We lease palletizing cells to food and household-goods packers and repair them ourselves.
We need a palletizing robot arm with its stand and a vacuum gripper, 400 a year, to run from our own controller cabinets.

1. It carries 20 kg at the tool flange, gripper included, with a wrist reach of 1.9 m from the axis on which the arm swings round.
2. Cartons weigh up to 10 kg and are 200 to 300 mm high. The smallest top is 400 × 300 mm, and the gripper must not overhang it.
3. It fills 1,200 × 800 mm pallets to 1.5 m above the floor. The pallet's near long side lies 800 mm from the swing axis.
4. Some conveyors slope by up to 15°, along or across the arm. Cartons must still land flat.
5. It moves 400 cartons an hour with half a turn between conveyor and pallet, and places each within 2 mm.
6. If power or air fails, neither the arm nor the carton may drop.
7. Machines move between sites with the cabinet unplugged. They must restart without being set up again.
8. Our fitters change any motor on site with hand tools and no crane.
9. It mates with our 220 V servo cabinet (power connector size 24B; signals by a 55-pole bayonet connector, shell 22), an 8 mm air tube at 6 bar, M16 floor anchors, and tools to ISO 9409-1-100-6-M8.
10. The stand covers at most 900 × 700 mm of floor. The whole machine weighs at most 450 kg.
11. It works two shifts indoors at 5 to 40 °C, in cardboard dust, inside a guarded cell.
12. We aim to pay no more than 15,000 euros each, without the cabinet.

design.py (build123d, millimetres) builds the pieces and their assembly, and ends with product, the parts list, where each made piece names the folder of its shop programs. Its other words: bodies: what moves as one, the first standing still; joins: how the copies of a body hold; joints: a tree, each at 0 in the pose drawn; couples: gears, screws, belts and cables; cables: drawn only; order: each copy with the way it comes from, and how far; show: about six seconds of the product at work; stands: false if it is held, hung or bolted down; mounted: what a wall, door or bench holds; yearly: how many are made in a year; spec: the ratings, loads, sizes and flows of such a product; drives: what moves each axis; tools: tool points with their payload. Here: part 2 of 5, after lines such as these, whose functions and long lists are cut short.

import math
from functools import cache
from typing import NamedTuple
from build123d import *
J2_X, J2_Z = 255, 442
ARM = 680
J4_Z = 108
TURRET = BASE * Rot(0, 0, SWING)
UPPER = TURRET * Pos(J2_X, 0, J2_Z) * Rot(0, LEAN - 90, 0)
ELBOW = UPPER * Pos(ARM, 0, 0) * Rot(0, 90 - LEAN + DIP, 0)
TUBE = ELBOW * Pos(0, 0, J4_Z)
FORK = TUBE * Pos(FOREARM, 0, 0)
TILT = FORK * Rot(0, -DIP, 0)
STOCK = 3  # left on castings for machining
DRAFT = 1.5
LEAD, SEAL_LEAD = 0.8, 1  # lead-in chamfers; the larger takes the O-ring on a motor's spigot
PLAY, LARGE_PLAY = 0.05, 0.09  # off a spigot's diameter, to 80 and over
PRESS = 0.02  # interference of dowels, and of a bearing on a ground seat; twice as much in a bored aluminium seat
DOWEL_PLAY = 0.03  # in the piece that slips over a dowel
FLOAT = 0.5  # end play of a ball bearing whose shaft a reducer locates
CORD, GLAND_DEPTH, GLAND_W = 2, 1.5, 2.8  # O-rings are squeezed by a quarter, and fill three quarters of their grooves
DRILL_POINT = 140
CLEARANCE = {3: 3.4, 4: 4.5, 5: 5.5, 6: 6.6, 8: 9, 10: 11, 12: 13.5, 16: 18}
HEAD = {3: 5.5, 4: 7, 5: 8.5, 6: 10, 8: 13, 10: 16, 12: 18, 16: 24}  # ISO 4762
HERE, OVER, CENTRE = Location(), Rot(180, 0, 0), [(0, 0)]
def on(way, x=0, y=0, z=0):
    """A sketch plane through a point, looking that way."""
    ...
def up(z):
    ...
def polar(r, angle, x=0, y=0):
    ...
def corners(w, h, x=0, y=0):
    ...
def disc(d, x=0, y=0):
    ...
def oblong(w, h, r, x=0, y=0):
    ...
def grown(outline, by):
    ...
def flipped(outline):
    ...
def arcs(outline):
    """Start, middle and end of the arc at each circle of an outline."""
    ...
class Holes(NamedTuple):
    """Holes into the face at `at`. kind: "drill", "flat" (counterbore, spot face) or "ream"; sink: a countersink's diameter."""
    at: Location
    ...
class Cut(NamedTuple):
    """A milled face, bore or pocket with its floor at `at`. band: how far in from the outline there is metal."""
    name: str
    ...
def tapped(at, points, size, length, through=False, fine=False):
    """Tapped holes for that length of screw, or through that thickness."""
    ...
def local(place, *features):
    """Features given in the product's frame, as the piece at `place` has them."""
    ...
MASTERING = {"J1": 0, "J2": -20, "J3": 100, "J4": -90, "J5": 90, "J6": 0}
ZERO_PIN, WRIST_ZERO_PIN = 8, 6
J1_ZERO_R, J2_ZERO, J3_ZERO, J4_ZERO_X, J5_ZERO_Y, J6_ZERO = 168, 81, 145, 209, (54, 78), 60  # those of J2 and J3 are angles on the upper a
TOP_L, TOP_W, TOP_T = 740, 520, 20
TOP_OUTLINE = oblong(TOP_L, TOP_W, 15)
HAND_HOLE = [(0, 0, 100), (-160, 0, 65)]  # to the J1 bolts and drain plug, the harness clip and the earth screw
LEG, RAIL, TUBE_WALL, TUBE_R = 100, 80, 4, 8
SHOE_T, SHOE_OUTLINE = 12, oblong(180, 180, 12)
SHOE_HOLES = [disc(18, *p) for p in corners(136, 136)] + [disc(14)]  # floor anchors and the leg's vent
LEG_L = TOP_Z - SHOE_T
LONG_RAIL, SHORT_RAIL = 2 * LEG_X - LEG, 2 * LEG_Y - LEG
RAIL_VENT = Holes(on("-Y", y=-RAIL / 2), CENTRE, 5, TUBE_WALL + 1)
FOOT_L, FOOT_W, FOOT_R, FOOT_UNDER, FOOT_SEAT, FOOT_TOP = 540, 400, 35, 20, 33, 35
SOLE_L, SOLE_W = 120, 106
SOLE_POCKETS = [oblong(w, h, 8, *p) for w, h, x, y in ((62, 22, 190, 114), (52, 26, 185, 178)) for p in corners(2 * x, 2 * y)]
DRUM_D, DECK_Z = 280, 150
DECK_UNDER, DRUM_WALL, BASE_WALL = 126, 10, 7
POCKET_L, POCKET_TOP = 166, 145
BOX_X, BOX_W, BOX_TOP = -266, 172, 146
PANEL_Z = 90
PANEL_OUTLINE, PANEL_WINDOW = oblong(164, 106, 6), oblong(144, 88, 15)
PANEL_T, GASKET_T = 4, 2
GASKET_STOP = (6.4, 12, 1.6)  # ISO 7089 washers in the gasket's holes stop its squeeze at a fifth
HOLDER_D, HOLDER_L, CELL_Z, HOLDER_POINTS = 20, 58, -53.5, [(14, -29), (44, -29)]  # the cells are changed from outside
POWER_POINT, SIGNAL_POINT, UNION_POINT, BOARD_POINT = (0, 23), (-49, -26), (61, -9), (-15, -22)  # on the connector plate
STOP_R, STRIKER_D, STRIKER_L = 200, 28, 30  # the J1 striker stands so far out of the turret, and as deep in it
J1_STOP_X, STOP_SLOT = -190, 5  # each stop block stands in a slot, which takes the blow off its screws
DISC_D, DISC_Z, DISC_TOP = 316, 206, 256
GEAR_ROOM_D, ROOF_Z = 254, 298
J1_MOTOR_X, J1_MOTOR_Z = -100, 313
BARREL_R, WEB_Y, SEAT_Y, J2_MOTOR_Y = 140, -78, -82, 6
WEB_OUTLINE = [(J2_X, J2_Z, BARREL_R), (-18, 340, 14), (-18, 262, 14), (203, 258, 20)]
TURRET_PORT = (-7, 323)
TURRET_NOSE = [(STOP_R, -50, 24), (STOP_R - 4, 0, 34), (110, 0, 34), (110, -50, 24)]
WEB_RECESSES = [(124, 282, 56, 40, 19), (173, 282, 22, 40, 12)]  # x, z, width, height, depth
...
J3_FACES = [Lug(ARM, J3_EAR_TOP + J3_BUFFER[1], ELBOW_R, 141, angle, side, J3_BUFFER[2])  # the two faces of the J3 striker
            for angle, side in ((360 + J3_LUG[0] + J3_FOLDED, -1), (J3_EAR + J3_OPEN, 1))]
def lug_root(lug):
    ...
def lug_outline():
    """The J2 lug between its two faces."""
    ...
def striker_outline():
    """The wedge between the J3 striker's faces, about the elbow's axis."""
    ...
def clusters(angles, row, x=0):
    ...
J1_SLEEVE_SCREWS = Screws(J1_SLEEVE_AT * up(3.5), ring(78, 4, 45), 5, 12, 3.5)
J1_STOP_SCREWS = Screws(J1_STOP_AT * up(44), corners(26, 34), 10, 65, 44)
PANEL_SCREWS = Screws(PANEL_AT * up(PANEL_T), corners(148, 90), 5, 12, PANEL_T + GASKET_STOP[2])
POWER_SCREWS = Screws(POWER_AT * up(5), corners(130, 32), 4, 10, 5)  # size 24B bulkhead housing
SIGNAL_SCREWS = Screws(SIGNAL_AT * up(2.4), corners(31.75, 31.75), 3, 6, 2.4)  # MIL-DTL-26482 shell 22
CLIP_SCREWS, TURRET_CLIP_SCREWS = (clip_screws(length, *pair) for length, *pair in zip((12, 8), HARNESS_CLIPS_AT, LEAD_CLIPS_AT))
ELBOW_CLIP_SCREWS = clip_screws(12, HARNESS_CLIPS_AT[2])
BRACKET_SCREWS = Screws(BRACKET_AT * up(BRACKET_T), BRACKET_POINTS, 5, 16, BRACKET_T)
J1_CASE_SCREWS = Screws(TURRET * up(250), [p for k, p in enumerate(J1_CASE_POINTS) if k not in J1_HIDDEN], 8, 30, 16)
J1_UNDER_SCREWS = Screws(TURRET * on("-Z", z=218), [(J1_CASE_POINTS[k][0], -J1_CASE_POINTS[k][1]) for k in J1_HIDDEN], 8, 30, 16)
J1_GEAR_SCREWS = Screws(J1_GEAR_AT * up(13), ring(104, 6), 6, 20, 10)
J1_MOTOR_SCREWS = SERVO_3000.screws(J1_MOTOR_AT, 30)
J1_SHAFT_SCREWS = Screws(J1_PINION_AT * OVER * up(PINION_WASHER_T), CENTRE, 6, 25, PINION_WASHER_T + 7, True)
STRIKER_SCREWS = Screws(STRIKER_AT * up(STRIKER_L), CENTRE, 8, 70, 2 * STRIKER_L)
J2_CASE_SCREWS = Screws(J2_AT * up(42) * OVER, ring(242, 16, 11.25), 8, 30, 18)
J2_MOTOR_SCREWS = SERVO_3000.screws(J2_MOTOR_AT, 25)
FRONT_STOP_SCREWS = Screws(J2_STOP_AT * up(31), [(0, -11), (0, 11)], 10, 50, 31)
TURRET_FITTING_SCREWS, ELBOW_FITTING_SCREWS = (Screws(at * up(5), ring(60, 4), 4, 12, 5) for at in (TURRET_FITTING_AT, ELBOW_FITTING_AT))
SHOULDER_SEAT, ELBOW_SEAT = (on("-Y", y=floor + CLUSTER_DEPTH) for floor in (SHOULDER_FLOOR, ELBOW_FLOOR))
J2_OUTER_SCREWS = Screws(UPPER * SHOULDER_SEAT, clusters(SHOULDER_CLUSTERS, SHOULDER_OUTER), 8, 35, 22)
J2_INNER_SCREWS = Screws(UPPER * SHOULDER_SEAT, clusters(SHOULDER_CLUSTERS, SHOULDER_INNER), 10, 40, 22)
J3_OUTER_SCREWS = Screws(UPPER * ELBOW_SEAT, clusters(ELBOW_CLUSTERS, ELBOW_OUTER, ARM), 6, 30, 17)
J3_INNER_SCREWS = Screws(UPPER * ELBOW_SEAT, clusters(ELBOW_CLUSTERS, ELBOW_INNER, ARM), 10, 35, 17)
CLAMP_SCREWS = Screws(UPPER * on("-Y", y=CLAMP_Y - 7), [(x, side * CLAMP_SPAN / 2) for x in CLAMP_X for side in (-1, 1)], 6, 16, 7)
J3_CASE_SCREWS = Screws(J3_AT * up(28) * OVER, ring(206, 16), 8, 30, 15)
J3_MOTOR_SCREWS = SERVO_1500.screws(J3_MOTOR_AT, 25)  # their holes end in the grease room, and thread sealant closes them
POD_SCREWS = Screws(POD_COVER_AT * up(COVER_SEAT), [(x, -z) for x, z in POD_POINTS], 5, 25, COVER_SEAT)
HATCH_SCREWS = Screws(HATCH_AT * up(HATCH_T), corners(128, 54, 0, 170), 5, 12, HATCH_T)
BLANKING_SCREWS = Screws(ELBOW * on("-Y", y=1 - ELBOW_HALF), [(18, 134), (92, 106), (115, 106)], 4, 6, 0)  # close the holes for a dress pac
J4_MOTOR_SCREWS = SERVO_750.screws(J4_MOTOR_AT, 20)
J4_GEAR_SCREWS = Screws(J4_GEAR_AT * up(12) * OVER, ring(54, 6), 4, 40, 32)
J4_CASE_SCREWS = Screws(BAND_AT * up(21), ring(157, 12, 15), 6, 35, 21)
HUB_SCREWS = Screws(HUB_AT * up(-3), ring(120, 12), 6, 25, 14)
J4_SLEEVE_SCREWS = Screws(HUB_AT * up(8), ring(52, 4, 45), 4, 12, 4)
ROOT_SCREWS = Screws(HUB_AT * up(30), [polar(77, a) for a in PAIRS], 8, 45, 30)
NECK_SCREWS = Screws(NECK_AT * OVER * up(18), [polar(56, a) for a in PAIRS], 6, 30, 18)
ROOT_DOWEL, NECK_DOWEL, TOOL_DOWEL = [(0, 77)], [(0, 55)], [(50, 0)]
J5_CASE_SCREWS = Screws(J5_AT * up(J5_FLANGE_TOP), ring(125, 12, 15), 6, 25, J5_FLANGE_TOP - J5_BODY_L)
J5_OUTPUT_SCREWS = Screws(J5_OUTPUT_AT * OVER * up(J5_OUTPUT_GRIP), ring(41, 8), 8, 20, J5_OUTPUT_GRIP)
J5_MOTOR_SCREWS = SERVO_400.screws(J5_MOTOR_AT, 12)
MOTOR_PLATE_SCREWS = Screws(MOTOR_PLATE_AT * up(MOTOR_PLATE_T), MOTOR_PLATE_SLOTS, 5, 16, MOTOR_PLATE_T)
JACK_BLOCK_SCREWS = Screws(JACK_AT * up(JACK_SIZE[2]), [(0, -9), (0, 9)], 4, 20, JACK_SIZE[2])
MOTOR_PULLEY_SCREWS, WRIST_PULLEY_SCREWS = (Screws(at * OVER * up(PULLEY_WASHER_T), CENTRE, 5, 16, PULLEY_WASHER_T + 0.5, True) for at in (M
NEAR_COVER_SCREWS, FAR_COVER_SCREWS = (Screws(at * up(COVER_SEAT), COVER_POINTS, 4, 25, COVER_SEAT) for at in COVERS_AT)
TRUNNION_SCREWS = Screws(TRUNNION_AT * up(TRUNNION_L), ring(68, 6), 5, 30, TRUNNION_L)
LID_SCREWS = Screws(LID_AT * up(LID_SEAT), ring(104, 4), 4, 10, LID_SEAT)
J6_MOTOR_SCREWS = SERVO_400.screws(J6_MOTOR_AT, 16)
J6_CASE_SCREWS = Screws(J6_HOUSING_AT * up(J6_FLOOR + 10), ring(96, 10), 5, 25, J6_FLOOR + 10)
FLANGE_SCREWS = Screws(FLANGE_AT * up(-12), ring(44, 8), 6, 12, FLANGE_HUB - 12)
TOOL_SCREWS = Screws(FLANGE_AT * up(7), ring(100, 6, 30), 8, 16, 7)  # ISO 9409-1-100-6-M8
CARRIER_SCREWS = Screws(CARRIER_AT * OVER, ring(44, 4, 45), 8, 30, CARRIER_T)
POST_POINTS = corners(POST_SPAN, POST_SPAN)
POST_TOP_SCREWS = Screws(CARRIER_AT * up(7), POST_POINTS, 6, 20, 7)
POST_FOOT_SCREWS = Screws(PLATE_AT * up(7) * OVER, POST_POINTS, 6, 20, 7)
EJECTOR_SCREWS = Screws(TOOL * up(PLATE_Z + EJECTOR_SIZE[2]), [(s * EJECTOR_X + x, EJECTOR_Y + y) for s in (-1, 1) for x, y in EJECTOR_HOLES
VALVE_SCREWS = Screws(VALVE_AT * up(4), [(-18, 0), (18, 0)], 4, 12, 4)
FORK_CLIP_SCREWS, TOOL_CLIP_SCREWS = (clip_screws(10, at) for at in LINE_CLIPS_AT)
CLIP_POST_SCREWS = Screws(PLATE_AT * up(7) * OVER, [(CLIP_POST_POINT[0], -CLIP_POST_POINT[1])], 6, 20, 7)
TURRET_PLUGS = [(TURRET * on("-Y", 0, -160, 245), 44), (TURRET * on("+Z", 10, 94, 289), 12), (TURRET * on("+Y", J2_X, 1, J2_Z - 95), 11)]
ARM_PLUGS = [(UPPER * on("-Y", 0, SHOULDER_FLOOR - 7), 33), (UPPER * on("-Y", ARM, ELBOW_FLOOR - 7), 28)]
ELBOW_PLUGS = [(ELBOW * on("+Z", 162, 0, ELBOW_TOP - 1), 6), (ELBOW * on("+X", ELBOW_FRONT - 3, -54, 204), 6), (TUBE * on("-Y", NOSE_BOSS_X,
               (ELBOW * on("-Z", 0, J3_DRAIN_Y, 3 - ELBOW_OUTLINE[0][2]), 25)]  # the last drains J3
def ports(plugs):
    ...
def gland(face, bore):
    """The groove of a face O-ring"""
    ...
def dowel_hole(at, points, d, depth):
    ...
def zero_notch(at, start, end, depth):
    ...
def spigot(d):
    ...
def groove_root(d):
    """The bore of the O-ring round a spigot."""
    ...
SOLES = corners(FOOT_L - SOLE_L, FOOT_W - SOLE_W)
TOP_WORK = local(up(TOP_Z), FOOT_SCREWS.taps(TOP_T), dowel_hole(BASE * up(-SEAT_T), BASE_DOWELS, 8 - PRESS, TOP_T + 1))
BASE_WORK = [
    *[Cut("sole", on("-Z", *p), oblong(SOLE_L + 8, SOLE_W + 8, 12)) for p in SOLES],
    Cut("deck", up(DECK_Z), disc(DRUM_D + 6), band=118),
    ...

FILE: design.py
PANEL_CUTOUTS = [oblong(112, 36, 3, *POWER_POINT), disc(32, *SIGNAL_POINT), disc(14.5, *UNION_POINT), *[disc(HOLDER_D + 0.5, *p) for p in HOLDER_POINTS],
                 *[disc(CLEARANCE[5], *p) for p in PANEL_SCREWS.points]]
GASKET_CUTOUTS = [PANEL_WINDOW, *[disc(GASKET_STOP[1], *p) for p in PANEL_SCREWS.points]]
PANEL_WORK = local(PANEL_AT, POWER_SCREWS.taps(PANEL_T), SIGNAL_SCREWS.taps(PANEL_T), Holes(BOARD_AT * up(PANEL_T - STANDOFF_L), BOARD_HOLES, 4.2, PANEL_T + 1))
J1_STOP_WORK = local(J1_STOP_AT, J1_STOP_SCREWS.seats(11), J1_STOP_SCREWS.holes())
J2_STOP_WORK = local(J2_STOP_AT, FRONT_STOP_SCREWS.seats(11), FRONT_STOP_SCREWS.holes())
BRACKET_CUTOUTS = [disc(CLEARANCE[5], *p) for p in BRACKET_POINTS]
BRACKET_WORK = local(BRACKET_AT, TURRET_CLIP_SCREWS.taps(BRACKET_T))
J1_SLEEVE_WORK = local(J1_SLEEVE_AT, J1_SLEEVE_SCREWS.holes())
J1_GEAR_WORK = local(J1_GEAR_AT, J1_GEAR_SCREWS.seats(7), J1_GEAR_SCREWS.holes())
TURRET_WORK = [
    Cut("skirt", on("-Z", z=DISC_Z), [(0, 0, 166), (STOP_R + 12, -16, 22), (STOP_R + 12, 56, 22)], band=100),
    Cut("zero ear", on("-Z", 0, J1_ZERO_R, DISC_Z), oblong(40, 36, 8)),
    dowel_hole(on("-Z", 0, J1_ZERO_R, DISC_Z), CENTRE, ZERO_PIN, 26),
    Cut("J1 flange seat", on("-Z", z=234), disc(299), 28, 38, LEAD),
    Cut("J1 spigot bore", on("-Z", z=254), disc(236), 20, 6, LEAD),  # on past the pinion's washer
    Cut("face over the centre gear", on("-Z", z=J1_BEARING_Z), disc(132), band=22),
    Cut("gear bearing seat", on("-Z", z=J1_BEARING_Z + BEARING[2] + FLOAT), disc(BEARING[1]), BEARING[2] + FLOAT, 20, 0.5),
    Cut("inner ring relief", on("-Z", z=J1_SEAL_Z), disc(93), 3, 16),
    Cut("lip seal seat", on("-Z", z=J1_SEAL_Z + 8), disc(75), 8, 8, 0.5),
    Holes(on("-Z", z=234), [(x, -y) for x, y in J1_CASE_SCREWS.points], CLEARANCE[8], 25),
    Cut("filler boss", Pos(10, 94, 290), oblong(80, 44, 10)),
    Cut("J1 motor face", Pos(J1_MOTOR_X, 0, J1_MOTOR_Z), oblong(132, 132, 10), band=40),
    Cut("J1 motor bore", Pos(J1_MOTOR_X, 0, J1_MOTOR_Z - 7), disc(SERVO_3000.spigot), 7, 26, SEAL_LEAD),
    Cut("barrel rim", on("-Y", J2_X, SEAT_Y, J2_Z), disc(2 * BARREL_R + 2), band=18),
    Cut("J2 flange seat", on("-Y", J2_X, -52, J2_Z), disc(261), 30, 24, LEAD),
    Cut("J2 spigot bore", on("-Y", J2_X, -18, J2_Z), disc(224), 34, 6, LEAD),
    Cut("J2 motor face", on("+Y", J2_X, J2_MOTOR_Y, J2_Z), oblong(144, 144, 12), band=40),
    Cut("J2 motor bore", on("+Y", J2_X, J2_MOTOR_Y - 21, J2_Z), disc(SERVO_3000.spigot), 21, 6, SEAL_LEAD),
    *local(TURRET, Cut("striker socket", STRIKER_AT * up(-STRIKER_L), disc(STRIKER_D), STRIKER_L, lead=LEAD),
           Cut("stop slot", J2_STOP_AT, oblong(46, J2_STOP_SIZE[1] + LARGE_PLAY, 7, 3), STOP_SLOT),
           Cut("zero boss", J2_ZERO_AT, oblong(30, 30, 8)), dowel_hole(J2_ZERO_AT, CENTRE, ZERO_PIN, 10),
           Cut("fitting seat", TURRET_FITTING_AT, disc(71), band=24), Cut("cable port", TURRET_FITTING_AT * up(-LINER_L), disc(PORT_D), LINER_L, 4, LEAD),
           J1_CASE_SCREWS.seats(9), J1_UNDER_SCREWS.taps(), J1_MOTOR_SCREWS.taps(), STRIKER_SCREWS.taps(), J2_CASE_SCREWS.taps(),
           J2_MOTOR_SCREWS.taps(), FRONT_STOP_SCREWS.taps(32), TURRET_FITTING_SCREWS.taps(16), BRACKET_SCREWS.taps(), *ports(TURRET_PLUGS))]


def cluster_pocket(angle, outer, inner, x, r):
    return [(*p, r) for p in clusters([angle], outer, x)] + [(*p, r + 2) for p in clusters([angle], inner, x)]


ARM_SEATS = [Cut("J2 output seat", on("+Y", y=-112), disc(J2_REDUCER.output), 6, 51, LEAD),
             Cut("J3 output seat", on("+Y", ARM, -133), disc(J3_REDUCER.output), 5, 45, LEAD)]
ARM_WORK = [
    *ARM_SEATS,
    *[Cut("bolt cluster", SHOULDER_SEAT, cluster_pocket(a, SHOULDER_OUTER, SHOULDER_INNER, 0, 12), CLUSTER_DEPTH) for a in SHOULDER_CLUSTERS],
    *[Cut("bolt cluster", ELBOW_SEAT, cluster_pocket(a, ELBOW_OUTER, ELBOW_INNER, ARM, 10), CLUSTER_DEPTH) for a in ELBOW_CLUSTERS],
    dowel_hole(on("+Y", y=ARM_LUGS[1].y), [polar(J2_STOP_R, -J2_ZERO)], ZERO_PIN, ARM_LUGS[1].y - ARM_PARTING + 1),
    dowel_hole(on("+Y", ARM, ARM_INNER), [polar(J3_STOP_R, -J3_ZERO)], ZERO_PIN, 10),
    tapped(on("-Y", y=ARM_OUTER - 4), [(x, side * PAD_SPAN / 2) for x in PAD_X for side in (-1, 1)], 6, 12, True),
    *local(UPPER, J2_OUTER_SCREWS.holes(), J2_INNER_SCREWS.holes(), J3_OUTER_SCREWS.holes(), J3_INNER_SCREWS.holes(),
           CLAMP_SCREWS.seats(5), CLAMP_SCREWS.holes(), *ports(ARM_PLUGS))]
CLAMP_WORK = [Cut("saddle", on("+X", -CLAMP_SIZE[0] / 2 - 0.5), [(0, -5, CONDUIT_D / 2), (0, CONDUIT_D / 2 - CLAMP_SQUEEZE, CONDUIT_D / 2)], CLAMP_SIZE[0] + 0.5),
              tapped(OVER, [(0, side * CLAMP_SPAN / 2) for side in (-1, 1)], 6, 10)]
J3_ZERO_POINT = polar(J3_STOP_R, J3_ZERO + 90 - MASTERING["J3"])
ELBOW_WORK = [
    Cut("J3 flange seat", on("-Y", y=-90), disc(226), 2, 24),
    Cut("J3 spigot bore", on("-Y", y=-48), disc(190), 42, 6, LEAD),
    Cut("J3 motor bore", on("+Y", y=-47), disc(SERVO_1500.spigot), 17, 36, SEAL_LEAD),
    dowel_hole(on("-Y", y=J3_EAR_TOP), [J3_ZERO_POINT], ZERO_PIN, J3_EAR_Y - J3_EAR_TOP + 1),
    Cut("zero pad", on("-Y", J4_ZERO_X, -95, J4_Z), oblong(24, 26, 5)),
    zero_notch(on("-Y", J4_ZERO_X, -95, J4_Z), -9, 9, 3),
    Cut("cover face", on("+Y", y=POD_Y), grown(flipped(POD_OUTLINE), 4), band=24),
    Cut("J3 motor face", on("+Y", y=-30), disc(142), band=30),
    Cut("rear face", on("-X", ELBOW_BACK), oblong(200, 120, 10, 0, 190)),
    Cut("J4 motor face", on("-X", BULKHEAD_X, 0, J4_Z + J4_CENTRES), oblong(86, 86, 16)),
    Cut("J4 motor bore", on("-X", BULKHEAD_X + BULKHEAD_T + 1, 0, J4_Z + J4_CENTRES), disc(SERVO_750.spigot), BULKHEAD_T + 1, 2, SEAL_LEAD),
    Cut("nose", on("+X", NOSE_X, 0, J4_Z), disc(NOSE_D + 6), band=34),
    Cut("band seat", on("+X", NOSE_X - BAND_SEAT_L, 0, J4_Z), disc(BAND_SEAT_D), BAND_SEAT_L, 6, LEAD),
    *local(ELBOW, Cut("lip seal seat", J4_SEAL_AT, disc(52), 8, 8, 0.5), Cut("fitting seat", ELBOW_FITTING_AT, disc(80), band=26),
           Cut("cable port", ELBOW_FITTING_AT * up(-LINER_L), disc(PORT_D), LINER_L, 4, LEAD),
           J3_CASE_SCREWS.taps(), J3_MOTOR_SCREWS.taps(15), POD_SCREWS.taps(), HATCH_SCREWS.taps(), J4_MOTOR_SCREWS.taps(), J4_CASE_SCREWS.taps(),
           ELBOW_FITTING_SCREWS.taps(), ELBOW_CLIP_SCREWS.taps(), BLANKING_SCREWS.seats(2), BLANKING_SCREWS.taps(6), *ports(ELBOW_PLUGS))]
POD_COVER_WORK = [Cut("rim", OVER, grown(POD_OUTLINE, 3), band=24), *local(POD_COVER_AT, POD_SCREWS.seats(POD_COVER_H - COVER_SEAT, 14), POD_SCREWS.holes())]
HATCH_CUTOUTS = [disc(CLEARANCE[5], *p) for p in HATCH_SCREWS.points]
J4_GEAR_WORK = local(J4_GEAR_AT, J4_GEAR_SCREWS.seats(12), J4_GEAR_SCREWS.holes())
BAND_WORK = [gland(OVER, BAND_SEAL), Holes(OVER, J4_CASE_SCREWS.points, CLEARANCE[6], 7),
             Holes(Rot(0, 0, 240) * on("+X", NOSE_D / 2, 0, 3.5), CENTRE, 3, 4)]  # the last is a clocking mark
HUB_WORK = local(HUB_AT, HUB_SCREWS.seats(7), HUB_SCREWS.holes(), ROOT_SCREWS.taps(20), J4_SLEEVE_SCREWS.taps(), dowel_hole(HUB_AT, ROOT_DOWEL, 6 - PRESS, 8))
J4_SLEEVE_WORK = local(J4_SLEEVE_AT, J4_SLEEVE_SCREWS.holes())
TUBE_RECESSES = [(ROOT_X, 138, 5), (NECK_X, GROMMET_D, GROMMET_DEPTH)]  # face, diameter, depth
TUBE_TURNING = [f for (x, d, depth), way in zip(TUBE_RECESSES, ("-X", "+X"))
                for f in (Cut("face", on(way, x), disc(190)), Cut("recess", on(way, x) * up(-depth), disc(d), depth, lead=LEAD))]
TUBE_BOSS_X, TUBE_BOSS_Z = 476, 68


def head_pockets(screws, length, r):
    """Pockets for the heads of a flange's screws, milled in pairs from four sides."""
    head, found = HEAD[screws.size] + 1, []
    for k, (x, y) in enumerate(screws.points):
        floor = screws.at * Pos(x, y) * Rot(0, 0, 45 + 90 * (k // 2)) * on("+X", -head / 2)
        found.append(Cut("head pocket", floor, oblong(head - 2 + 2 * r, length, r, 0, length / 2), 1.5 * head + 2))  # flat floor
    return found


TUBE_WORK = [tapped(Pos(TUBE_BOSS_X, 0, TUBE_BOSS_Z), CENTRE, 6, 16, True),
             dowel_hole(Rot(-MASTERING["J4"], 0, 0) * on("-Y", ROOT_X + 12, -NOSE_D / 2), CENTRE, WRIST_ZERO_PIN, 10),
             *local(TUBE, *head_pockets(ROOT_SCREWS, 78, 3), ROOT_SCREWS.holes(), *head_pockets(NECK_SCREWS, 42, 2.5), NECK_SCREWS.holes(),
                    dowel_hole(HUB_AT * Rot(0, 180, 0), ROOT_DOWEL, 6 + DOWEL_PLAY, 9), dowel_hole(NECK_AT, NECK_DOWEL, 6 + DOWEL_PLAY, 9))]

FORK_WORK = [
    *[Cut("cover face", face, grown(CHEEK_OUTLINE, 3), band=20) for face in CHEEK_FACES],
    Cut("J5 flange seat", on("+Y", y=J5_SEAT_Y), disc(J5_FLANGE_D + 2), CHEEK_OUT - J5_SEAT_Y, 20),
    Cut("J5 spigot bore", on("+Y", y=CHEEK_IN - 1), disc(J5_BODY_D), J5_SEAT_Y - CHEEK_IN + 1, 6, LEAD),
    Cut("motor plate seat", on("+Y", J5_MOTOR_X, J5_MOTOR_Y), oblong(160, MOTOR_PLATE_W + 6, 10)[:2] + grown(MOTOR_PLATE_OUTLINE, 3)[2:]),
    Cut("grommet hole", on("-Y", LEAD_HOLE[0], 1 - CHEEK_IN, LEAD_HOLE[1]), disc(LEAD_HOLE_D), LEAD_GROMMET_T + 1, 6, LEAD),
    Cut("neck", on("-X", FORK_END), disc(140), 4 + STOCK, 70 - spigot(GROMMET_D)),
    Cut("spigot end", on("-X", FORK_END - 4), disc(96), band=16),
    dowel_hole(on("+X", CHEEK_R + 1, J5_ZERO_Y[1]), CENTRE, WRIST_ZERO_PIN, 8),
    *local(FORK, *[f for at in (WRIST_UNION_AT, WRIST_SOCKET_AT) for f in (Holes(at * up(6), CENTRE, 24, 6, "flat"), tapped(at, CENTRE, 14, 22, True, fine=True))],
           Cut("clip seat", LINE_CLIPS_AT[0] * on("+Y", 0, -12, 12), oblong(64, 24, 9.5), 48), FORK_CLIP_SCREWS.taps(),
           Cut("bearing seat", J5_BEARING_AT, disc(BEARING[1] - 2 * PRESS), 12, 6, 0.5), J5_CASE_SCREWS.taps(), MOTOR_PLATE_SCREWS.taps(), JACK_BLOCK_SCREWS.taps(),
           NEAR_COVER_SCREWS.taps(), FAR_COVER_SCREWS.taps(), NECK_SCREWS.taps(), dowel_hole(NECK_AT * Rot(0, 180, 0), NECK_DOWEL, 6 - PRESS, 8))]
MOTOR_PLATE_CUTOUTS = [disc(SERVO_400.spigot - 2), *[[(x - SLOT_TRAVEL, y, 2.75), (x + SLOT_TRAVEL, y, 2.75)] for x, y in MOTOR_PLATE_SLOTS]]
MOTOR_PLATE_WORK = [Cut("motor bore", up(MOTOR_PLATE_T + 0.5) * OVER, disc(SERVO_400.spigot), MOTOR_PLATE_T + 0.5, 2, 0.5),
                    *local(MOTOR_PLATE_AT, J5_MOTOR_SCREWS.taps(MOTOR_PLATE_T))]
JACK_WORK = [tapped(on("+X", JACK_SIZE[0] / 2, 0, 4), CENTRE, 4, JACK_SIZE[0], True), *local(JACK_AT, JACK_BLOCK_SCREWS.holes())]
COVER_WORK = [Cut("rim", OVER, grown(CHEEK_OUTLINE, 3), band=22), *local(COVERS_AT[0], NEAR_COVER_SCREWS.seats(COVER_H - COVER_SEAT, 12), NEAR_COVER_SCREWS.holes())]
TILT_WORK = [
    Cut("reducer side", on("+Y", y=TILT_SIDE), disc(TILT_FLANGE_D + 6), band=26),
    Cut("reducer recess", on("+Y", y=J5_RECESS_Y), disc(J5_RECESS_D), TILT_SIDE - J5_RECESS_Y, 0, LEAD),
    Cut("J5 output seat", on("+Y", y=J5_OUTPUT_Y), disc(J5_REDUCER.output), J5_RECESS_Y - J5_OUTPUT_Y, 0, 0.5),
    dowel_hole(on("+Y", y=J5_OUTPUT_Y), CENTRE, DATUM_D, J5_OUTPUT_GRIP + 5),
    dowel_hole(on("+X", TILT_FLANGE_D / 2, J5_ZERO_Y[0]), CENTRE, WRIST_ZERO_PIN, 8),
    Cut("trunnion side", on("-Y", y=-TILT_SIDE), disc(100), band=28),
    Cut("trunnion bore", on("-Y", y=-43), disc(56), 18, 6, LEAD),
    Cut("screw face", on("-Y", y=J5_OUTPUT_Y - J5_OUTPUT_GRIP), disc(55)),
    Cut("lid face", up(TILT_TOP), disc(TILT_D + 6), band=20),
    Cut("J6 face", on("-Z", z=TILT_UNDER), disc(TILT_D + 6), band=26),
    Cut("J6 bore", on("-Z", z=-56), disc(J6_SPIGOT_D), 22, 6, 0.5),
    *local(TILT, J5_OUTPUT_SCREWS._replace(at=J5_OUTPUT_AT).holes(), TRUNNION_SCREWS.taps(), LID_SCREWS.taps(), J6_CASE_SCREWS.taps())]
LID_WORK = local(LID_AT, LID_SCREWS.seats(LID_T - LID_SEAT, 16), LID_SCREWS.holes())
TRUNNION_WORK = local(TRUNNION_AT, TRUNNION_SCREWS.holes())
J6_HOUSING_WORK = [gland(up(-J6_SPIGOT_L) * OVER, J6_SEAL), Holes(OVER, J6_CASE_SCREWS.points, CLEARANCE[5], J6_FLOOR + 1), *local(J6_HOUSING_AT, J6_MOTOR_SCREWS.taps()),
                   Cut("flat of the zero mark", Rot(0, 0, J6_ZERO) * up(11) * OVER, oblong(14, 18, 3, 66), 11), zero_notch(Rot(0, 0, J6_ZERO) * up(55), 66, 59, 6)]
FLANGE_WORK = local(FLANGE_AT, FLANGE_SCREWS.seats(6), FLANGE_SCREWS.holes(), TOOL_SCREWS.taps(10), dowel_hole(FLANGE_AT, TOOL_DOWEL, 8 - PRESS, 11),
                    zero_notch(FLANGE_AT * Rot(0, 0, J6_ZERO), 66, 59, 10.5))
SPACER_WORK = [Holes(OVER, TOOL_SCREWS.points, CLEARANCE[8], 8), dowel_hole(OVER, TOOL_DOWEL, 8 + DOWEL_PLAY, 8), *local(FLANGE_AT, CARRIER_SCREWS.taps())]
CARRIER_WORK = [Cut("spigot bore", up(-0.5), disc(30), CARRIER_T + 0.5, 0, 0.5), Holes(up(CARRIER_T), CARRIER_SCREWS.points, CLEARANCE[8], CARRIER_T + 0.5),
                tapped(on("-Y", 0, -CARRIER / 2, CARRIER_T / 2), [(-8, 0), (8, 0)], 4, 8),  # for a sensor's bracket
                *local(CARRIER_AT, POST_TOP_SCREWS.seats(7), POST_TOP_SCREWS.holes())]
POST_WORK = [tapped(up(POST_L), CENTRE, 6, POST_L, True)]
# Each half of the plate is one vacuum zone: a cross channel under its ejector feeds four rows of holes in the foam, each through an orifice.
# A tube leads from the outer row of each zone to its vacuum switch.
CHANNELS = [line for s in (-1, 1) for line in (*[((s * x, SUCKER_Y[0]), (s * x, SUCKER_Y[-1])) for x in SUCKER_X],
                                               ((s * SUCKER_X[0], -EJECTOR_Y), (s * SUCKER_X[-1], -EJECTOR_Y)))]
PLATE_WORK = [*[Cut("vacuum channel", up(CHANNEL_DEPTH) * OVER, [(*p, CHANNEL_W / 2) for p in line], CHANNEL_DEPTH) for line in CHANNELS],
              Holes(up(PLATE_T), [(s * EJECTOR_X, EJECTOR_Y) for s in (-1, 1)], 8, PLATE_T - CHANNEL_DEPTH + 0.5),
              tapped(up(PLATE_T), SENSE_POINTS, 6, 7), Holes(up(PLATE_T), POST_POINTS, CLEARANCE[6], 8),
              *local(PLATE_AT, POST_FOOT_SCREWS.seats(7), EJECTOR_SCREWS.taps(), VALVE_SCREWS.taps(), CLIP_POST_SCREWS.seats(7), CLIP_POST_SCREWS.holes())]
CLIP_POST_WORK = local(CLIP_POST_AT, CLIP_POST_SCREWS.taps(), TOOL_CLIP_SCREWS.taps())
FOAM_OUTLINE = oblong(PLATE_L - 4, PLATE_W - 4, 10)
FOAM_CUTOUTS = [disc(SUCKER_D, s * x, y) for s in (-1, 1) for x in SUCKER_X for y in SUCKER_Y]
ORIFICE_CUTOUTS = [disc(ORIFICE_D, x, y) for (x, y, _), in FOAM_CUTOUTS] + [disc(12, *p) for p in POST_POINTS]
PINION_WASHER_WORK, PULLEY_WASHER_WORK = local(J1_PINION_AT * OVER, J1_SHAFT_SCREWS.holes()), local(MOTOR_PULLEY_AT * OVER, MOTOR_PULLEY_SCREWS.holes())


# ================================================================ features, which work on the part being built
def sketch(outline):
    """The face inside an outline."""
    with BuildSketch(mode=Mode.PRIVATE) as face:
        if len(outline) == 1:
            with Locations(outline[0][:2]):
                Circle(outline[0][2])
        else:
            bends = arcs(outline)
            with BuildLine():
                for bend, following in zip(bends, bends[1:] + bends[:1]):
                    ThreePointArc(*bend)
                    Line(bend[2], following[0])
            make_face()
    return face.sketch


def figure(points, soften):
    """A polygon; a corner with a third number is chamfered or filleted by so much."""
    with BuildSketch(mode=Mode.PRIVATE) as face:
        Polygon(*[p[:2] for p in points], align=None)
        for x, y, size in (p for p in points if len(p) == 3):
            soften(face.vertices().sort_by_distance((x, y, 0))[0], size)
    return face.sketch


def pad(at, outline, height, taper=0, edge=0, mode=Mode.ADD):
    """Extrudes an outline from the plane `at`, with draft and a rounded far edge."""
    with BuildPart(mode=Mode.PRIVATE) as block:
        extrude(sketch(outline) if isinstance(outline, list) else outline, height, dir=(0, 0, 1))
        if taper:
            draft(block.faces().filter_by(Plane.XY, reverse=True), Plane.XY, taper)
        if edge:
            fillet(block.faces().filter_by(Plane.XY).sort_by(Axis.Z)[-1].edges(), edge)
    add(block.part.moved(at), mode=mode)


def pocket(at, outline, height, taper=0, edge=0):
    pad(at, outline, height, taper, edge, Mode.SUBTRACT)


def spin(section, at=HERE, soften=chamfer, mode=Mode.ADD):
    """Revolves a half section about the z axis of `at`."""
    with BuildPart(mode=Mode.PRIVATE) as body:
        revolve(Plane.XZ * figure(section, soften), Axis.Z)
    add(body.part.moved(at), mode=mode)


def blend(builder, radius):
    """Fillets the seam where the last feature meets the rest."""
    fillet(builder.edges(Select.NEW), radius)


def solid_section(profile):
    return [(0, profile[0][1]), *profile, (0, profile[-1][1])]


def machine(work):
    """Cuts faces, bores and hole patterns."""
    for f in work:
        if isinstance(f, Holes):
            r = f.d / 2
            point = r / math.tan(math.radians(DRILL_POINT / 2)) if f.kind == "drill" else 0
            mouth = [(r, -f.thread), (f.tap / 2, -f.thread), (f.tap / 2, 0)] if f.tap else [(r, r - f.sink / 2), (f.sink / 2, 0)] if f.sink else [(r, 0)]
            with BuildPart(mode=Mode.PRIVATE) as hole:
                spin([(0, -f.depth - point), (r, -f.depth), *mouth, (0, 0)])
            with Locations(*[f.at * Pos(*p) for p in f.points]):
                add(hole.part, mode=Mode.SUBTRACT)
            continue
        x, y, r = f.outline[0]
        if len(f.outline) == 1:
            inner = r - f.band if f.band else 0
            mouth = [(r, f.height - f.lead), (r + f.lead, f.height), (r + f.lead, f.height + STOCK)] if f.lead else [(r, f.height)]
            spin([(inner, 0), (r, 0), *mouth, (inner, mouth[-1][1])], f.at * Pos(x, y), mode=Mode.SUBTRACT)
        else:
            pocket(f.at, f.outline, f.height)


def keyway(motor, length):
    """DIN 6885 keyway through a hub."""
    with Locations((0, 0, -1)):
        Box(keyway_depth(motor), motor.key, length + 2, align=(Align.MIN, Align.CENTER, Align.MIN), mode=Mode.SUBTRACT)


def keyway_depth(motor):
    return motor.shaft / 2 + {5: 2.3, 6: 2.8}[motor.key]


def seal_groove(d, z):
    annulus(groove_root(d), d + 2, z - GLAND_W / 2, z + GLAND_W / 2, mode=Mode.SUBTRACT)


def face_groove(bore, at=HERE):
    annulus(bore, bore + 2 * GLAND_W, 0, GLAND_DEPTH, at, Mode.SUBTRACT)


# ================================================================ castings: the skin, the room inside it, and the machined piece
@cache
def base_skin():
    with BuildPart() as skin:
        for turn in (HERE, Rot(0, 0, 180)):  # fork-lift pockets
            edge = FOOT_W / 2 - 1
            arch = [(100, FOOT_TOP - 1), (edge, FOOT_TOP - 1), (edge - 2, POCKET_TOP - 12, 6), (edge - 16, POCKET_TOP, 6), (100, POCKET_TOP),
                    (100, POCKET_TOP - BASE_WALL), (edge - 2 - BASE_WALL, POCKET_TOP - BASE_WALL, 14), (edge - 1 - BASE_WALL, FOOT_TOP - 0.5), (100, FOOT_TOP - 0.5)]
            pad(turn * on("+X", -POCKET_L / 2), figure(arch, fillet), POCKET_L)
        pad(up(FOOT_UNDER), oblong(FOOT_L, FOOT_W, FOOT_R), FOOT_TOP - FOOT_UNDER, 2)
        for x, y in SOLES:
            sole = [(u - math.copysign(r, u - x), v - math.copysign(r, v - y), r) for u, v in corners(SOLE_L, SOLE_W, x, y)
                    for r in [FOOT_R if abs(u) > abs(x) and abs(v) > abs(y) else 8]]
            pad(on("-Z", z=FOOT_UNDER), sole, FOOT_UNDER + STOCK, 2)
        for outline in SOLE_POCKETS:
            pocket(up(-STOCK), outline, FOOT_UNDER + STOCK - 1, 3, 3)
        r = DRUM_D / 2
        spin(solid_section([(r + 12, FOOT_TOP - 1), (r + 2.5, FOOT_TOP + 0.5, 6), (r, DECK_Z + STOCK)]), soften=fillet)
        pad(up(FOOT_TOP - 1), oblong(168, BOX_W, 4, BOX_X + 81), BOX_TOP - FOOT_TOP + 1, 1.2, 1.2)  # connector box
        blend(skin, 2.5)
        pocket(on("-X", BOX_X, 0, FOOT_TOP + 70), oblong(200, 140, 1), 10)
        pad(Pos(J1_STOP_X, 0, BOX_TOP - 1), oblong(58, 92, 6), DECK_Z + STOCK - BOX_TOP + 1, 3)  # seat of the stop block
        pad(Pos(0, J1_ZERO_R, POCKET_TOP - 1), disc(26), DECK_Z + STOCK - POCKET_TOP + 1, 5)  # boss of the zero hole
        rib = [(130, FOOT_TOP - 1), (205, FOOT_TOP - 1), (205, FOOT_TOP + 3), (168, FOOT_TOP + 22, 60), (148, 104, 4), (130, 104)]
        with BuildPart(mode=Mode.PRIVATE) as gusset:
            pad(on("-Y", y=10), figure(rib, fillet), 20)
            pad(up(FOOT_TOP - 2), oblong(120, 12, 3, 170), 80, 1.2, mode=Mode.INTERSECT)
        with PolarLocations(0, 2, -37, 74, endpoint=True):
            add(gusset.part)
        blend(skin, 2)
        pad(Rot(0, 0, -50) * Pos(r, 0, FOOT_TOP - 1), oblong(16, 28, 4), 110, 1.2)  # upright rib
    return skin.part


@cache
def base_room():
    with BuildPart() as room:
        r = DRUM_D / 2 - DRUM_WALL
        spin(solid_section([(r + 3, FOOT_UNDER - 1), (r, DECK_UNDER, 16), (27, DECK_UNDER, 4), (27, DECK_Z + 5)]), soften=fillet)
        pad(up(FOOT_UNDER - 1), oblong(160, BOX_W - 2 * BASE_WALL, 10, BOX_X + 94), DECK_UNDER - FOOT_UNDER + 1, 1.2, 6)
        pad(on("+X", BOX_X - 2, 0, PANEL_Z), PANEL_WINDOW, 36)
        pad(up(FOOT_UNDER - 1), oblong(150, 170, 14, 180), 7, 10)  # the plate is thinned between its rims
        pad(up(FOOT_UNDER - 1), oblong(280, 370, 14), 6.5, 10)
    return room.part


def make_base():
    with BuildPart() as base:
        add(base_skin())
        add(base_room(), mode=Mode.SUBTRACT)
        machine(BASE_WORK)
    return base.part


@cache
def turret_skin():
    with BuildPart() as skin:
        pad(on("-Y"), WEB_OUTLINE, -WEB_Y, 1, 5)
        pad(on("+Y"), flipped(WEB_OUTLINE), 2, 30)
        pad(on("-Y", J2_X, WEB_Y + 8, J2_Z), disc(2 * BARREL_R - 4), WEB_Y - SEAT_Y + 8 + STOCK, 1)
        pad(on("+Y", J2_X, 0, J2_Z), oblong(138, 138, 12), J2_MOTOR_Y + STOCK, 5)
        for x, z, width, height, depth in WEB_RECESSES:  # the gear room's wall stands whole in the first
            pocket(on("+Y", x, WEB_Y - 1, z), oblong(width, height, 7), depth + 1, 3, 3)
        r = GEAR_ROOM_D / 2
        spin(solid_section([(DISC_D / 2, DISC_Z - STOCK), (DISC_D / 2, DISC_TOP - 1, 4), (r + 2, DISC_TOP + 2, 3), (r - 1, 283, 8), (62, 288, 3), (59, ROOF_Z, 3), (30, ROOF_Z + 2)]), soften=fillet)
        with BuildPart(mode=Mode.PRIVATE) as nose:
            side = oblong(200, DISC_TOP - DISC_Z + STOCK - 2, 1, 160, (DISC_TOP + DISC_Z - STOCK) / 2 - 0.5)
            pad(on("-Y"), side, 80, 1)
            pad(on("+Y"), flipped(side), 40, 1)
            pad(up(DISC_Z - 10), TURRET_NOSE, 70, mode=Mode.INTERSECT)
        add(nose.part)
        motor_seat = oblong(126, 76, 3, J1_MOTOR_X, J1_MOTOR_Z + STOCK - 38)
        pad(on("-Y"), motor_seat, 62, 1)
        pad(on("+Y"), flipped(motor_seat), 62, 1)
        pad(on("-Y", TURRET_PORT[0], -68, TURRET_PORT[1]), disc(71), -68 - SEAT_Y + STOCK, 2)
        pad(TURRET.inverse() * FRONT_STOP_AT * up(-34), oblong(50, 80, 8, -8, -6), 34 + STOCK, 2)
        pad(TURRET.inverse() * J2_ZERO_AT * up(-5), disc(22), 5 + STOCK, 5)  # boss of the J2 zero hole
        pad(TURRET.inverse() * REAR_STOP_AT * up(-22), oblong(42, 40, 7), 21, 1)
        pad(Pos(10, 94, 278), oblong(76, 40, 10), 12 + STOCK, 3)  # boss of the filler plug
        blend(skin, 2)
        pad(TURRET.inverse() * CAP_AT * up(-3), LUG_OUTLINE, LUG_H + 3, DRAFT, 1.5)
        blend(skin, 2)
        ledge = [(60, LEDGE_Z, LEDGE_W / 2), (LEDGE_X - LEDGE_W, LEDGE_Z - LEDGE_W, -LEDGE_W / 2), (LEDGE_X, DISC_TOP - 4, LEDGE_W / 2), (LEDGE_X - 3, LEDGE_Z - 3, LEDGE_W / 2 + 3)]
        pad(on("-Y", y=WEB_Y + 1), ledge, 4, 10, 1)
        pad(up(ROOF_Z - 12), [(*p, 10) for p in BRACKET_POINTS], BRACKET_Z - ROOF_Z + 12, 3)  # seat of the clip bracket
        pad(on("-Y", J2_X, 0, J2_Z) * Rot(0, 0, BARREL_PAD), oblong(12, 20, 3, BARREL_R - 3), 44, 1, 2)
        pad(on("-Y", 0, -150, 231), oblong(38, 49, 4), 12, 2)  # grease boss
        pad(on("+Y", 0, 150, DISC_Z + 11), oblong(28, 27, 3), J1_ZERO_R + 12 - 150, 1, 2)  # ear of the J1 zero hole
    return skin.part


@cache
def turret_room():
    with BuildPart() as room:
        spin(solid_section([(146.5, DISC_Z - 5), (146.5, 231), (115, 231), (115, 275, 8), (63, 279, 3), (60, J1_BEARING_Z - STOCK),
                            (47, J1_BEARING_Z - STOCK), (47, 281), (33, 284), (33, ROOF_Z + 6)]), soften=fillet)
        pad(Pos(J1_MOTOR_X, 0, 245), disc(66), 77)  # pinion
        pad(Pos(183, -47, DISC_Z - 5), oblong(50, 34, 8), 44, 2, 4)  # the nose is cored out beside the striker
        spin(solid_section([(127.5, SEAT_Y - 5), (127.5, -55), (109, -55), (109, -10, 5), (88, -10, 4), (84, -14, 4), (52, -14), (52, J2_MOTOR_Y + 5)]),
             on("+Y", J2_X, 0, J2_Z), fillet)
        cable_room = [(-26, 303, 4), (50, 303, 20), (144, 318, 8), (104, 380, 40), (102, 474, 6), (-26, 343, 4)]
        front_room = [(162, 258, 6), (218, 258, 6), (242, 275, 6), (242, 301, 6), (215, 305, 30), (162, 336, 6)]
        for hollow, depth in ((cable_room, 70), (front_room, 60)):
            pad(on("-Y", y=4), figure(hollow, fillet), depth)
        pad(on("-Y", TURRET_PORT[0], -30, TURRET_PORT[1]), disc(PORT_D - 2 * STOCK), 60)
    return room.part


def make_turret():
    with BuildPart() as turret:
        add(turret_skin())
        add(turret_room(), mode=Mode.SUBTRACT)
        machine(TURRET_WORK)
    return turret.part


def arm_side():
    """The upper arm seen along its width."""
    with BuildSketch(mode=Mode.PRIVATE) as side:
        ends = (-SHOULDER_R - 4, ARM_TIP), (ARM + ELBOW_R + 4, ARM_TIP)
        with BuildLine():
            Line((ARM_FLAT[0], ARM_OUTER), (ARM_FLAT[1], ARM_OUTER))
            TangentArc((ARM_FLAT[0], ARM_OUTER), ends[0], tangent=(-1, 0))
            TangentArc((ARM_FLAT[1], ARM_OUTER), ends[1], tangent=(1, 0))
            Polyline(ends[0], (ends[0][0], 0), (ends[1][0], 0), ends[1])
        make_face()
    return side.sketch


@cache
def arm_skin():
    with BuildPart() as skin:
        pad(on("-Y", y=ARM_PARTING), ARM_OUTLINE, 90, DRAFT)
        pad(up(-200), arm_side(), 400, mode=Mode.INTERSECT)
        fillet([e for e in skin.edges() if e.bounding_box().max.Y < ARM_PARTING - 1 and e.bounding_box().size.X > 1], 15)
        pad(on("+Y", y=ARM_PARTING), ARM_OUTLINE, ARM_INNER - ARM_PARTING, DRAFT, 6)
        pad(lug_root(ARM_LUGS[0]), lug_outline(), ARM_LUGS[0].y - ARM_PARTING, DRAFT)
        pad(on("+Y", ARM, ARM_PARTING), striker_outline(), J3_FACES[0].y - ARM_PARTING, DRAFT)
        pocket(on("-Y", ARM, ELBOW_RIM_Y + 21), disc(2 * J3_STOP_R - J3_LUG_W), 22, DRAFT, 1.5)  # the striker clears the J3 reducer's flange
        nib = disc(24, *polar(ELBOW_R - 14, NIB_ANGLE)) + disc(8, *polar(ELBOW_R + 3, NIB_ANGLE))
        pad(on("-Y", ARM, ARM_PARTING), nib, 14, DRAFT, 2)
        pad(on("+Y", ARM, ARM_PARTING), flipped(nib), 9, DRAFT, 2)
        for x, r, rim, floor in ((0, SHOULDER_R, HUB_RIM_Y, -106), (ARM, ELBOW_R, ELBOW_RIM_Y, ARM_INNER)):  # rims round the reducers
            pad(on("+Y", x, ARM_PARTING), disc(2 * r - 2), rim - ARM_PARTING, DRAFT)
            pocket(on("-Y", x, rim + 1), disc(2 * r - 16), rim + 1 - floor, 3, 2)
            pocket(on("-Y", x, floor + 1), disc(r - 28), min(17, floor + 0.5 - ARM_PARTING), 8, 4)  # grease room
        for seat in ARM_SEATS:
            pocket(seat.at * up(seat.height + 1) * OVER, grown(seat.outline, -STOCK), seat.height + 1 - STOCK, 10)
        for x, y, r, angles in ((0, SHOULDER_FLOOR, SHOULDER_RECESS, SHOULDER_CLUSTERS), (ARM, ELBOW_FLOOR, ELBOW_RECESS, ELBOW_CLUSTERS)):
            floor = on("-Y", x, y)
            spin(solid_section([(r - 7, 0, 2), (r - 6, 9, 2), (r + 1, 9, 3), (r + 5, 70)]), floor, fillet, Mode.SUBTRACT)
            for angle in angles:
                pad(floor * Rot(0, 0, angle + 60) * up(-1), oblong(r - 22, 11, 3, r / 2 + 11), 8, 8, 1.5)
            spin([(0, -1), (r / 3 + 1, -1), (r / 3 - 1, 11, 2), (r / 3 - 8, 11, 2), (r / 3 - 10, 8), (0, 8)], floor, fillet)
        for x in PAD_X:  # pads for a dress pack
            pad(on("-Y", x, ARM_OUTER + 1), [(0, -PAD_SPAN / 2, 18), (20, 0, -11), (0, PAD_SPAN / 2, 18), (-20, 0, -11)], 5, 10, 1.5)
    return skin.part


@cache
def arm_room():
    with BuildPart() as room:
        pad(on("-Y", y=ARM_INNER - ARM_WALL), grown(ARM_OUTLINE, -ARM_WALL), ARM_INNER - ARM_OUTER - 2 * ARM_WALL, DRAFT, 9)
        fillet(room.faces().sort_by(Axis.Y)[-1].edges(), 4)
        pad(on("-Y"), oblong(516, 400, 1, 352), 300, mode=Mode.INTERSECT)
        pad(Pos(0, ARM_WALL - 0.5, -200), arm_side(), 400, mode=Mode.INTERSECT)
        for x, r in ((0, SHOULDER_RECESS), (ARM, ELBOW_RECESS)):
            pocket(on("-Y", x), disc(2 * (r + 4 + ARM_WALL)), 300)
        for x in (CLAMP_X[0] - 15, CLAMP_X[1] + 15):  # windows for the conduit
            pad(on("+X", x - 27, CLAMP_Y + 20.5), oblong(41, 76, 3), 54)
        pocket(on("-Y", ARM - ELBOW_R, ARM_INNER), oblong(82, 160, 10, 0, 30), 18, 0, 5)  # the wall is thick under the J3 striker and zero hole
        for x in CLAMP_X:  # seats of the conduit clamps
            pocket(on("-Y", x, CLAMP_Y), oblong(40, 84, 4), 12)
    return room.part


def make_upper_arm():
    with BuildPart() as arm:
        add(arm_skin())
        add(arm_room(), mode=Mode.SUBTRACT)
        machine(ARM_WORK)
    return arm.part


def elbow_box(wall, edge):
    """The housing's main body, or the room that lies `wall` inside it."""
    half, top = ELBOW_HALF - wall, ELBOW_TOP - wall
    section = [(1, -200), (1, top), (wall / 2 - ELBOW_RIDGE, top - 1.5, 34 - wall), (-half, ELBOW_EAVES - wall / 2, 34 - wall), (-half, -200)]
    with BuildPart(mode=Mode.PRIVATE) as box:
        pad(on("-Y"), grown(ELBOW_OUTLINE, -wall), half + 5, 1)
        pad(on("+X", -200), figure(section, fillet), 500, mode=Mode.INTERSECT)
        fillet([e for e in box.edges() if e.center().Y < -1 and box_corner(box.part, e)], edge)
        mirror(about=Plane.XZ)
    return box.part


def box_corner(part, edge):
    """Whether two faces meet at an angle along this edge."""
    a, b = (f.normal_at(edge @ 0.5) for f in part.faces() if any(edge.is_same(e) for e in f.edges()))
    return a.get_angle(b) > 10

@cache
def elbow_skin():
    with BuildPart() as skin:
        add(elbow_box(0, 6))
        pad(on("+X", ELBOW_FRONT - 12, 0, J4_Z), disc(NOSE_D), NOSE_X + STOCK - ELBOW_FRONT + 12)
        blend(skin, 4)
        pad(on("+Y", y=ELBOW_HALF - 12), grown(flipped(POD_OUTLINE), 5), POD_Y + STOCK - ELBOW_HALF + 12, 5)
        blend(skin, 3)
        pad(on("-Y", ELBOW_PORT[0], 22 - ELBOW_HALF, ELBOW_PORT[1]), disc(77), 24 + STOCK, 3)
        blend(skin, 1.5)
        with BuildSketch(mode=Mode.PRIVATE) as lug:  # J3 stop
            Circle(J3_STOP_R + J3_LUG_W / 2)
            Circle(J3_STOP_R - J3_LUG_W / 2, mode=Mode.SUBTRACT)
            Polygon((0, 0), *[polar(200, angle) for angle in J3_LUG], align=None, mode=Mode.INTERSECT)
            fillet(lug.vertices(), 4)
        pad(on("-Y", y=6 - ELBOW_HALF), lug.sketch, 6 - ELBOW_HALF - J3_LUG_Y, DRAFT, 2)
        blend(skin, 2)
        ear = on("-Y", y=J3_EAR_Y) * Rot(0, 0, J3_EAR)
        pad(ear, J3_EAR_OUTLINE, J3_EAR_Y + ELBOW_HALF, DRAFT)
        pad(ear * up(J3_EAR_Y + ELBOW_HALF - 1), J3_EAR_LUG, 1 - ELBOW_HALF - J3_EAR_TOP, DRAFT, 2)
        blend(skin, 2)
        for z in (-NOSE_BOSS_Z, NOSE_BOSS_Z):
            pad(on("-Y", NOSE_BOSS_X, 12 - ELBOW_HALF, J4_Z + z), disc(23), 13, 3, 1.5)
        d, z, height = PINION_BULGE
        spin(solid_section([(d / 2 + 3, -3), (d / 2, height - 1, 3), (4, height)]), on("+X", ELBOW_FRONT, 0, z), fillet)
        for x in TOP_PAD_X:  # pads for a valve bracket
            pad(Pos(x, 0, ELBOW_TOP - 3), oblong(18, 74, 6), 6, 10, 1.5)
        pad(on("-Y", J4_ZERO_X, -84, J4_Z), oblong(14, 18, 2), 11 + STOCK, 2)  # pad of the J4 zero notch
    return skin.part


@cache
def elbow_room():
    with BuildPart() as room:
        add(elbow_box(ELBOW_WALL, 4))
        pad(on("+Y", y=20), grown(flipped(POD_OUTLINE), -5), POD_Y - 14)
        for x, z in POD_POINTS:
            pocket(on("-Y", x, POD_Y + 10, z), disc(16), 54, 0, 4)
        spin(solid_section([(120, -100), (120, -66), (103, -66, 5), (103, -34, 8)]), on("+Y"), fillet, Mode.SUBTRACT)  # wall between the J3 reducer and its motor
        pocket(on("+Y", y=-40), disc(136), 10 + STOCK)
        pocket(on("-Z", 0, J3_DRAIN_Y, -96), [(0, 0, 11), (0, 22, 11)], 20)  # boss of the J3 drain
        pocket(ELBOW.inverse() * HARNESS_CLIPS_AT[2] * OVER, disc(18), ELBOW_HALF - 16, -2)  # post of the harness clip
        pocket(on("+X", BULKHEAD_X + 1, 0, 100), oblong(200, 400, 1), BULKHEAD_T - 1)
        pocket(on("+X", BULKHEAD_X - STOCK, 0, J4_Z + J4_CENTRES), oblong(82, 82, 15), 5)
        for y, z in J4_MOTOR_SCREWS.points:  # bosses keep the screws' holes out of the grease
            pocket(on("+X", BULKHEAD_X + BULKHEAD_T - 1, y, J4_Z + J4_CENTRES + z), disc(16), 7, 5)
        for x in TOP_PAD_X:  # the top pads are cored out, so that the roof is even
            pad(Pos(x, 0, ELBOW_TOP - ELBOW_WALL - 2), oblong(13, 66, 4), 4.5, 15, 1.5)
        pocket(on("+X", ELBOW_BACK - 5, 0, 190), oblong(200, 116, 1), 21)  # rim of the rear opening
        pad(on("+X", ELBOW_BACK - 6, 0, J4_Z + J4_CENTRES - 1), oblong(106, 86, 12), 26)
        spin(solid_section([(92, -ELBOW_HALF - 2), (92, -45, 3), (22, -45), (22, -20)]), on("+Y"), fillet)
        pad(on("+X", BULKHEAD_X - 8, 0, J4_Z + J4_CENTRES), disc(SERVO_750.spigot - 4), 25)
        spin(solid_section([(22, BULKHEAD_X - 8), (22, 170), (63, 170), (63, NOSE_X + 5)]), on("+X", z=J4_Z))
        pocket(on("+Y", ELBOW_PORT[0], -ELBOW_HALF, ELBOW_PORT[1]), disc(72), 13)
        pad(on("-Y", ELBOW_PORT[0], -70, ELBOW_PORT[1]), disc(PORT_D - 2 * STOCK), 30)
    return room.part


def make_elbow_housing():
    with BuildPart() as housing:
        add(elbow_skin())
        add(elbow_room(), mode=Mode.SUBTRACT)
        machine(ELBOW_WORK)
    return housing.part


@cache
def tube_skin():
    with BuildPart() as skin:
        spin(solid_section(TUBE_PROFILE), on("+X"), fillet)
        pad(Pos(TUBE_BOSS_X, 0, 45), disc(28), TUBE_BOSS_Z - 45, 6, 2)  # boss for a hose clip
        blend(skin, 4)
    return skin.part


@cache
def tube_room():
    with BuildPart() as room:
        spin(solid_section(TUBE_BORE), on("+X"), fillet)
    return room.part


def make_forearm_tube():
    with BuildPart() as tube:
        add(tube_skin())
        add(tube_room(), mode=Mode.SUBTRACT)
        machine(TUBE_TURNING + TUBE_WORK)
    return tube.part


@cache
def fork_skin():
    with BuildPart() as skin:
        for way in ("-Y", "+Y"):
            pad(on(way), grown(CHEEK_OUTLINE, 2), CHEEK_OUT + STOCK, 1)
        spin(solid_section([(35, FORK_END - 4 - STOCK), (47.5, FORK_END - 6), (48, FORK_END - STOCK), (65, FORK_END - 2),
                            (66, -300, 100), (58, THROAT_X + 6)]), on("+X"), fillet)
        blend(skin, 8)
    return skin.part


@cache
def fork_room():
    with BuildPart() as room:
        for face in CHEEK_FACES:  # cable and belt rooms
            mouth, depth = face * up(7) * OVER, CHEEK_OUT + 7 - CHEEK_FLOOR
            pad(mouth, grown(CHEEK_OUTLINE, -6), depth, 0, 4)
            for x, z in COVER_POINTS:
                pocket(mouth, disc(13, x, z), depth)
        pocket(on("+Y", y=CHEEK_FLOOR - 1), disc(2 * CHEEK_R), J5_SEAT_Y - CHEEK_FLOOR + 1 + STOCK)
        for seat in (MOTOR_PLATE_OUTLINE, oblong(30, 32, 6, MOTOR_PLATE_L / 2 + 4)):  # of the motor plate and the jack block
            pocket(on("+Y", J5_MOTOR_X, CHEEK_FLOOR - 1), seat, J5_MOTOR_Y - CHEEK_FLOOR + 1 + STOCK)
        pocket(on("-Y", y=1 - CHEEK_FLOOR), disc(118), 9)
        pad(up(-100), oblong(400, 2 * CHEEK_IN, 10, THROAT_X + 200), 200)  # throat
        pad(on("+Y"), disc(J5_BODY_D - 2 * STOCK), CHEEK_OUT)
        pad(on("-Y"), disc(94), 100)
        pad(on("+Y", J5_MOTOR_X), MOTOR_WINDOW, CHEEK_OUT)  # the J5 motor goes in here
        pad(on("-Y"), disc(LEAD_HOLE_D - 2 * STOCK, *LEAD_HOLE), 100)
        spin(solid_section([(37, FORK_END - 10), (37, -318, 6), (54, -308, 8), (50, -278, 10), (34, -262, 6), (34, THROAT_X + 12)]), on("+X"), fillet)
    return room.part


def make_wrist_fork():
    with BuildPart() as fork:
        add(fork_skin())
        add(fork_room(), mode=Mode.SUBTRACT)
        machine(FORK_WORK)
    return fork.part


@cache
def tilt_skin():
    with BuildPart() as skin:
        spin(solid_section([(36, TILT_UNDER - STOCK), (TILT_D / 2, TILT_UNDER - 1.5), (TILT_D / 2, TILT_TOP + 1.5), (36, TILT_TOP + STOCK)]))
        pad(on("-Y", y=-20), disc(94), TILT_SIDE + STOCK - 20, 2)
        blend(skin, 3)
        spin(solid_section([(50, 20), (50, 42, 4), (TILT_FLANGE_D / 2, 45, 3), (TILT_FLANGE_D / 2 - 0.5, TILT_SIDE + STOCK)]), on("+Y"), fillet)
        pocket(on("-Y", y=TILT_SIDE + STOCK), disc(J5_RECESS_D - 2 * STOCK), TILT_SIDE - J5_RECESS_Y, 5, 3)
    return skin.part


@cache
def tilt_room():
    with BuildPart() as room:
        spin(solid_section([(39, TILT_UNDER - 5), (39, -58), (53, -54, 4), (53, TILT_TOP - 20, 4), (45, TILT_TOP - 15), (45, TILT_TOP + 5)]), soften=fillet)
        pocket(on("+Y", y=43), oblong(100, 2 * TILT_TOP + 20, 1), 20)  # wall behind the reducer's recess
        pocket(on("+Y", y=J5_OUTPUT_Y - J5_OUTPUT_GRIP - STOCK), disc(54.5), 20)
        pocket(on("-Y", y=-44), disc(84), 20)
        pad(on("-Y"), disc(50), TILT_SIDE + 5)
    return room.part


def make_tilt_body():
    with BuildPart() as body:
        add(tilt_skin())
        add(tilt_room(), mode=Mode.SUBTRACT)
        machine(TILT_WORK)
    return body.part


def cover_skin(outline, height, screws, taper, edge):
    """The solid outside of a dished cover with its rim on z = 0."""
    with BuildPart(mode=Mode.PRIVATE) as skin:
        pad(up(-STOCK), outline, height + STOCK, taper, edge)
    return skin.part


def cover_room(outline, height, screws, taper, edge):
    with BuildPart(mode=Mode.PRIVATE) as room:
        pad(up(-STOCK - 1), grown(outline, -COVER_WALL), height + STOCK + 1 - COVER_WALL, taper, edge - 1)
        for point in screws.points:
            pocket(Pos(*point, height) * OVER, disc(HEAD[screws.size] + 14), height + STOCK + 2, 2)
    return room.part


WRIST_COVER = (CHEEK_OUTLINE, COVER_H, NEAR_COVER_SCREWS, 2, 4)
MOTOR_COVER = (flipped(POD_OUTLINE), POD_COVER_H, POD_SCREWS, 4, 6)


def make_wrist_cover():
    with BuildPart() as cover:
        add(cover_skin(*WRIST_COVER))
        add(cover_room(*WRIST_COVER), mode=Mode.SUBTRACT)
        machine(COVER_WORK)
    return cover.part


def make_motor_cover():
    with BuildPart() as cover:
        add(cover_skin(*MOTOR_COVER))
        add(cover_room(*MOTOR_COVER), mode=Mode.SUBTRACT)
        machine(POD_COVER_WORK)
    return cover.part


# ================================================================ sawn, laser-cut and milled pieces
def sawn_tube(size, length, work=()):
    with BuildPart() as tube:
        with BuildSketch():
            RectangleRounded(size, size, TUBE_R)
            RectangleRounded(size - 2 * TUBE_WALL, size - 2 * TUBE_WALL, TUBE_R - TUBE_WALL, mode=Mode.SUBTRACT)
        extrude(amount=length / 2, both=True)
        machine(work)
    return tube.part


def plate(outline, thickness, cutouts=(), work=()):
    with BuildPart() as piece:
        pad(HERE, outline, thickness)
        for cutout in cutouts:
            pocket(HERE, cutout, thickness)
        machine(work)
    return piece.part


def block_outline(size):
    return oblong(*size[:2], 2)


def make_pedestal_top():
    return plate(TOP_OUTLINE, TOP_T, [HAND_HOLE], TOP_WORK)


def make_pedestal_shoe():
    return plate(SHOE_OUTLINE, SHOE_T, SHOE_HOLES)


def make_pedestal_leg():
    return sawn_tube(LEG, LEG_L)


def make_long_rail():
    return sawn_tube(RAIL, LONG_RAIL, [RAIL_VENT])


def make_short_rail():
    return sawn_tube(RAIL, SHORT_RAIL, [RAIL_VENT])
